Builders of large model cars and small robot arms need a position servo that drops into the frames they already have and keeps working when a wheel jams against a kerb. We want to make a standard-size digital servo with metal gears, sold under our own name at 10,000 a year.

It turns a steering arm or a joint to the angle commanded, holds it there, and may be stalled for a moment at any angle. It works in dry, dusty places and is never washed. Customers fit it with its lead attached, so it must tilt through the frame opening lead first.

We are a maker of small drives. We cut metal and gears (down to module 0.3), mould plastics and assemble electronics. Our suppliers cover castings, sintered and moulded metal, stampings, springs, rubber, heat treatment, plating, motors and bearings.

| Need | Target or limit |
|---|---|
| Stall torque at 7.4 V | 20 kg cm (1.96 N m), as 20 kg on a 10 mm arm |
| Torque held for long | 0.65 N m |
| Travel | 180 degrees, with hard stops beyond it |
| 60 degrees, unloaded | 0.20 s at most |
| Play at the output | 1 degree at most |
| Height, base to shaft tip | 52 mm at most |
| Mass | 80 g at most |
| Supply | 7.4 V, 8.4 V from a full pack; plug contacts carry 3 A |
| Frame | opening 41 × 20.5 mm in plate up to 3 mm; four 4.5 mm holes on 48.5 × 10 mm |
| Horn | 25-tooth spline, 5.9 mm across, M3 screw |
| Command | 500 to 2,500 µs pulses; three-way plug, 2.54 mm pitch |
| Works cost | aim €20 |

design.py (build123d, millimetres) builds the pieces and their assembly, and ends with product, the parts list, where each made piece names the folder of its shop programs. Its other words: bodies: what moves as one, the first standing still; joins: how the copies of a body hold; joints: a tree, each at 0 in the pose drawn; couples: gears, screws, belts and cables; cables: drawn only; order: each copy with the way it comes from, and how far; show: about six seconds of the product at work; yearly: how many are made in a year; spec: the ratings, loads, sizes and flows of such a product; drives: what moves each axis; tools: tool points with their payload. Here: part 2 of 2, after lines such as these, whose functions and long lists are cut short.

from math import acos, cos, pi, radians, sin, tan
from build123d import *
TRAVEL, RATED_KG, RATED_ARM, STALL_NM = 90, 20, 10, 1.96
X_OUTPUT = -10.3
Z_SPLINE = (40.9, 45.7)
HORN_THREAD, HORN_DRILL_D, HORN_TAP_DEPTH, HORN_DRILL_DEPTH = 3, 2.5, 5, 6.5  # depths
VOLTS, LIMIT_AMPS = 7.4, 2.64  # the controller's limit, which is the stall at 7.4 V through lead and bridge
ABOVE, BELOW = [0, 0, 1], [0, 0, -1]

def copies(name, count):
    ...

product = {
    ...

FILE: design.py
    # The rated 20 kg is the pull at stall on the user's horn, across the shaft, and not a weight that is carried
    "tools": [{"on": "Output gear-1", "at": [X_OUTPUT + RATED_ARM, 0, Z_SPLINE[1]], "payload_kg": RATED_KG}],
    "order": [
        {"group": "motor", "steps": [{"put": ["Motor-1", "Motor rotor-1"]}, {"put": ["Motor pinion-1"], "from": ABOVE, "travel": 5}]},
        {"group": "gear 1", "steps": [{"put": ["First wheel-1"]}, {"put": ["First pinion-1"], "from": ABOVE, "travel": 6}]},
        {"group": "gear 2", "steps": [{"put": ["Second wheel-1"]}, {"put": ["Second pinion-1"], "from": ABOVE, "travel": 9}]},
        {"group": "gear 3", "steps": [{"put": ["Third pinion-1"]}, {"put": ["Third wheel-1"], "from": ABOVE, "travel": 5}]},
        {"group": "output", "steps": [{"put": ["Output gear-1"]}, {"put": ["Stop pin-1"], "from": BELOW, "travel": 14}, {"put": ["Coupler-1"], "from": BELOW, "travel": 6}]},
        # Grease: lithium soap in synthetic oil with PTFE, NLGI 2, 0.3 ml in all, on both pins, in the bores and bearings, and on all teeth and thrust lands
        {"put": ["Middle case-1"]},
        {"put": ["Lower outer ring-1", "Lower inner ring-1"], "from": ABOVE, "travel": 10},
        {"put": ["Outer pin-1"], "from": ABOVE, "travel": 5},
        {"put": ["@gear 1"], "path": [[-1.9, 0, 0], [0, 0, 16]]},
        {"put": ["Middle pin-1"], "from": ABOVE, "travel": 19},
        {"put": ["@motor"], "from": BELOW, "travel": 25},
        {"put": copies("Motor screw", 2), "from": ABOVE, "travel": 22},
        # The potentiometer's shaft stands at its centre, in view in the lower bearing; the output gear keys onto it with the stop pin midway
        {"put": ["Potentiometer-1", "Potentiometer shaft-1"], "from": BELOW, "travel": 26},
        {"put": copies("Potentiometer screw", 2), "from": BELOW, "travel": 26},
        {"put": ["@gear 2"], "from": ABOVE, "travel": 14},
        {"put": ["@output"], "from": ABOVE, "travel": 20},
        {"put": ["@gear 3"], "from": ABOVE, "travel": 18},
        {"put": ["Upper outer ring-1", "Upper inner ring-1"], "from": ABOVE, "travel": 11},
        {"put": ["Top case-1"], "from": ABOVE, "travel": 20},
        {"put": copies("Top screw", 4), "from": ABOVE, "travel": 23},
        # With the board in its notches, all eight wires are soldered on its open underside; U1 is programmed there and stores the centre
        {"put": ["Control board-1"], "from": BELOW, "travel": 8},
        {"put": ["Strain relief-1"], "from": BELOW, "travel": 12},
        {"group": "cover", "steps": [{"put": ["Bottom cover-1"]}, {"put": ["Insulating sheet-1"], "from": ABOVE, "travel": 9}]},
        {"put": ["@cover"], "from": BELOW, "travel": 10},
        {"put": copies("Bottom screw", 4), "from": BELOW, "travel": 12},
        {"put": ["Plug-1"], "from": ABOVE, "travel": 50},  # it comes crimped to the lead, which goes in with the strain relief
    ],
    "show": [
        {"move": {"output": TRAVEL}, "seconds": 1.2},
        {"move": {"output": -TRAVEL}, "seconds": 2},
        {"move": {"output": TRAVEL / 2}, "seconds": 1.6},
        {"move": {"output": 0}, "seconds": 1.2},
    ],
    "spec": {"size": [None, None, Z_SPLINE[1]], "grams": 64, "volts": VOLTS, "watts": round(VOLTS * LIMIT_AMPS), "mates": [["Output gear-1", f"M{HORN_THREAD}"]],
             "loads": [{"joint": "output", "newton_metres": STALL_NM},
                       {"on": "Output gear-1", "newtons": 1000 * STALL_NM / RATED_ARM, "way": [0, 1, 0], "at": [X_OUTPUT, 0, Z_SPLINE[1] - 2]}]},
}
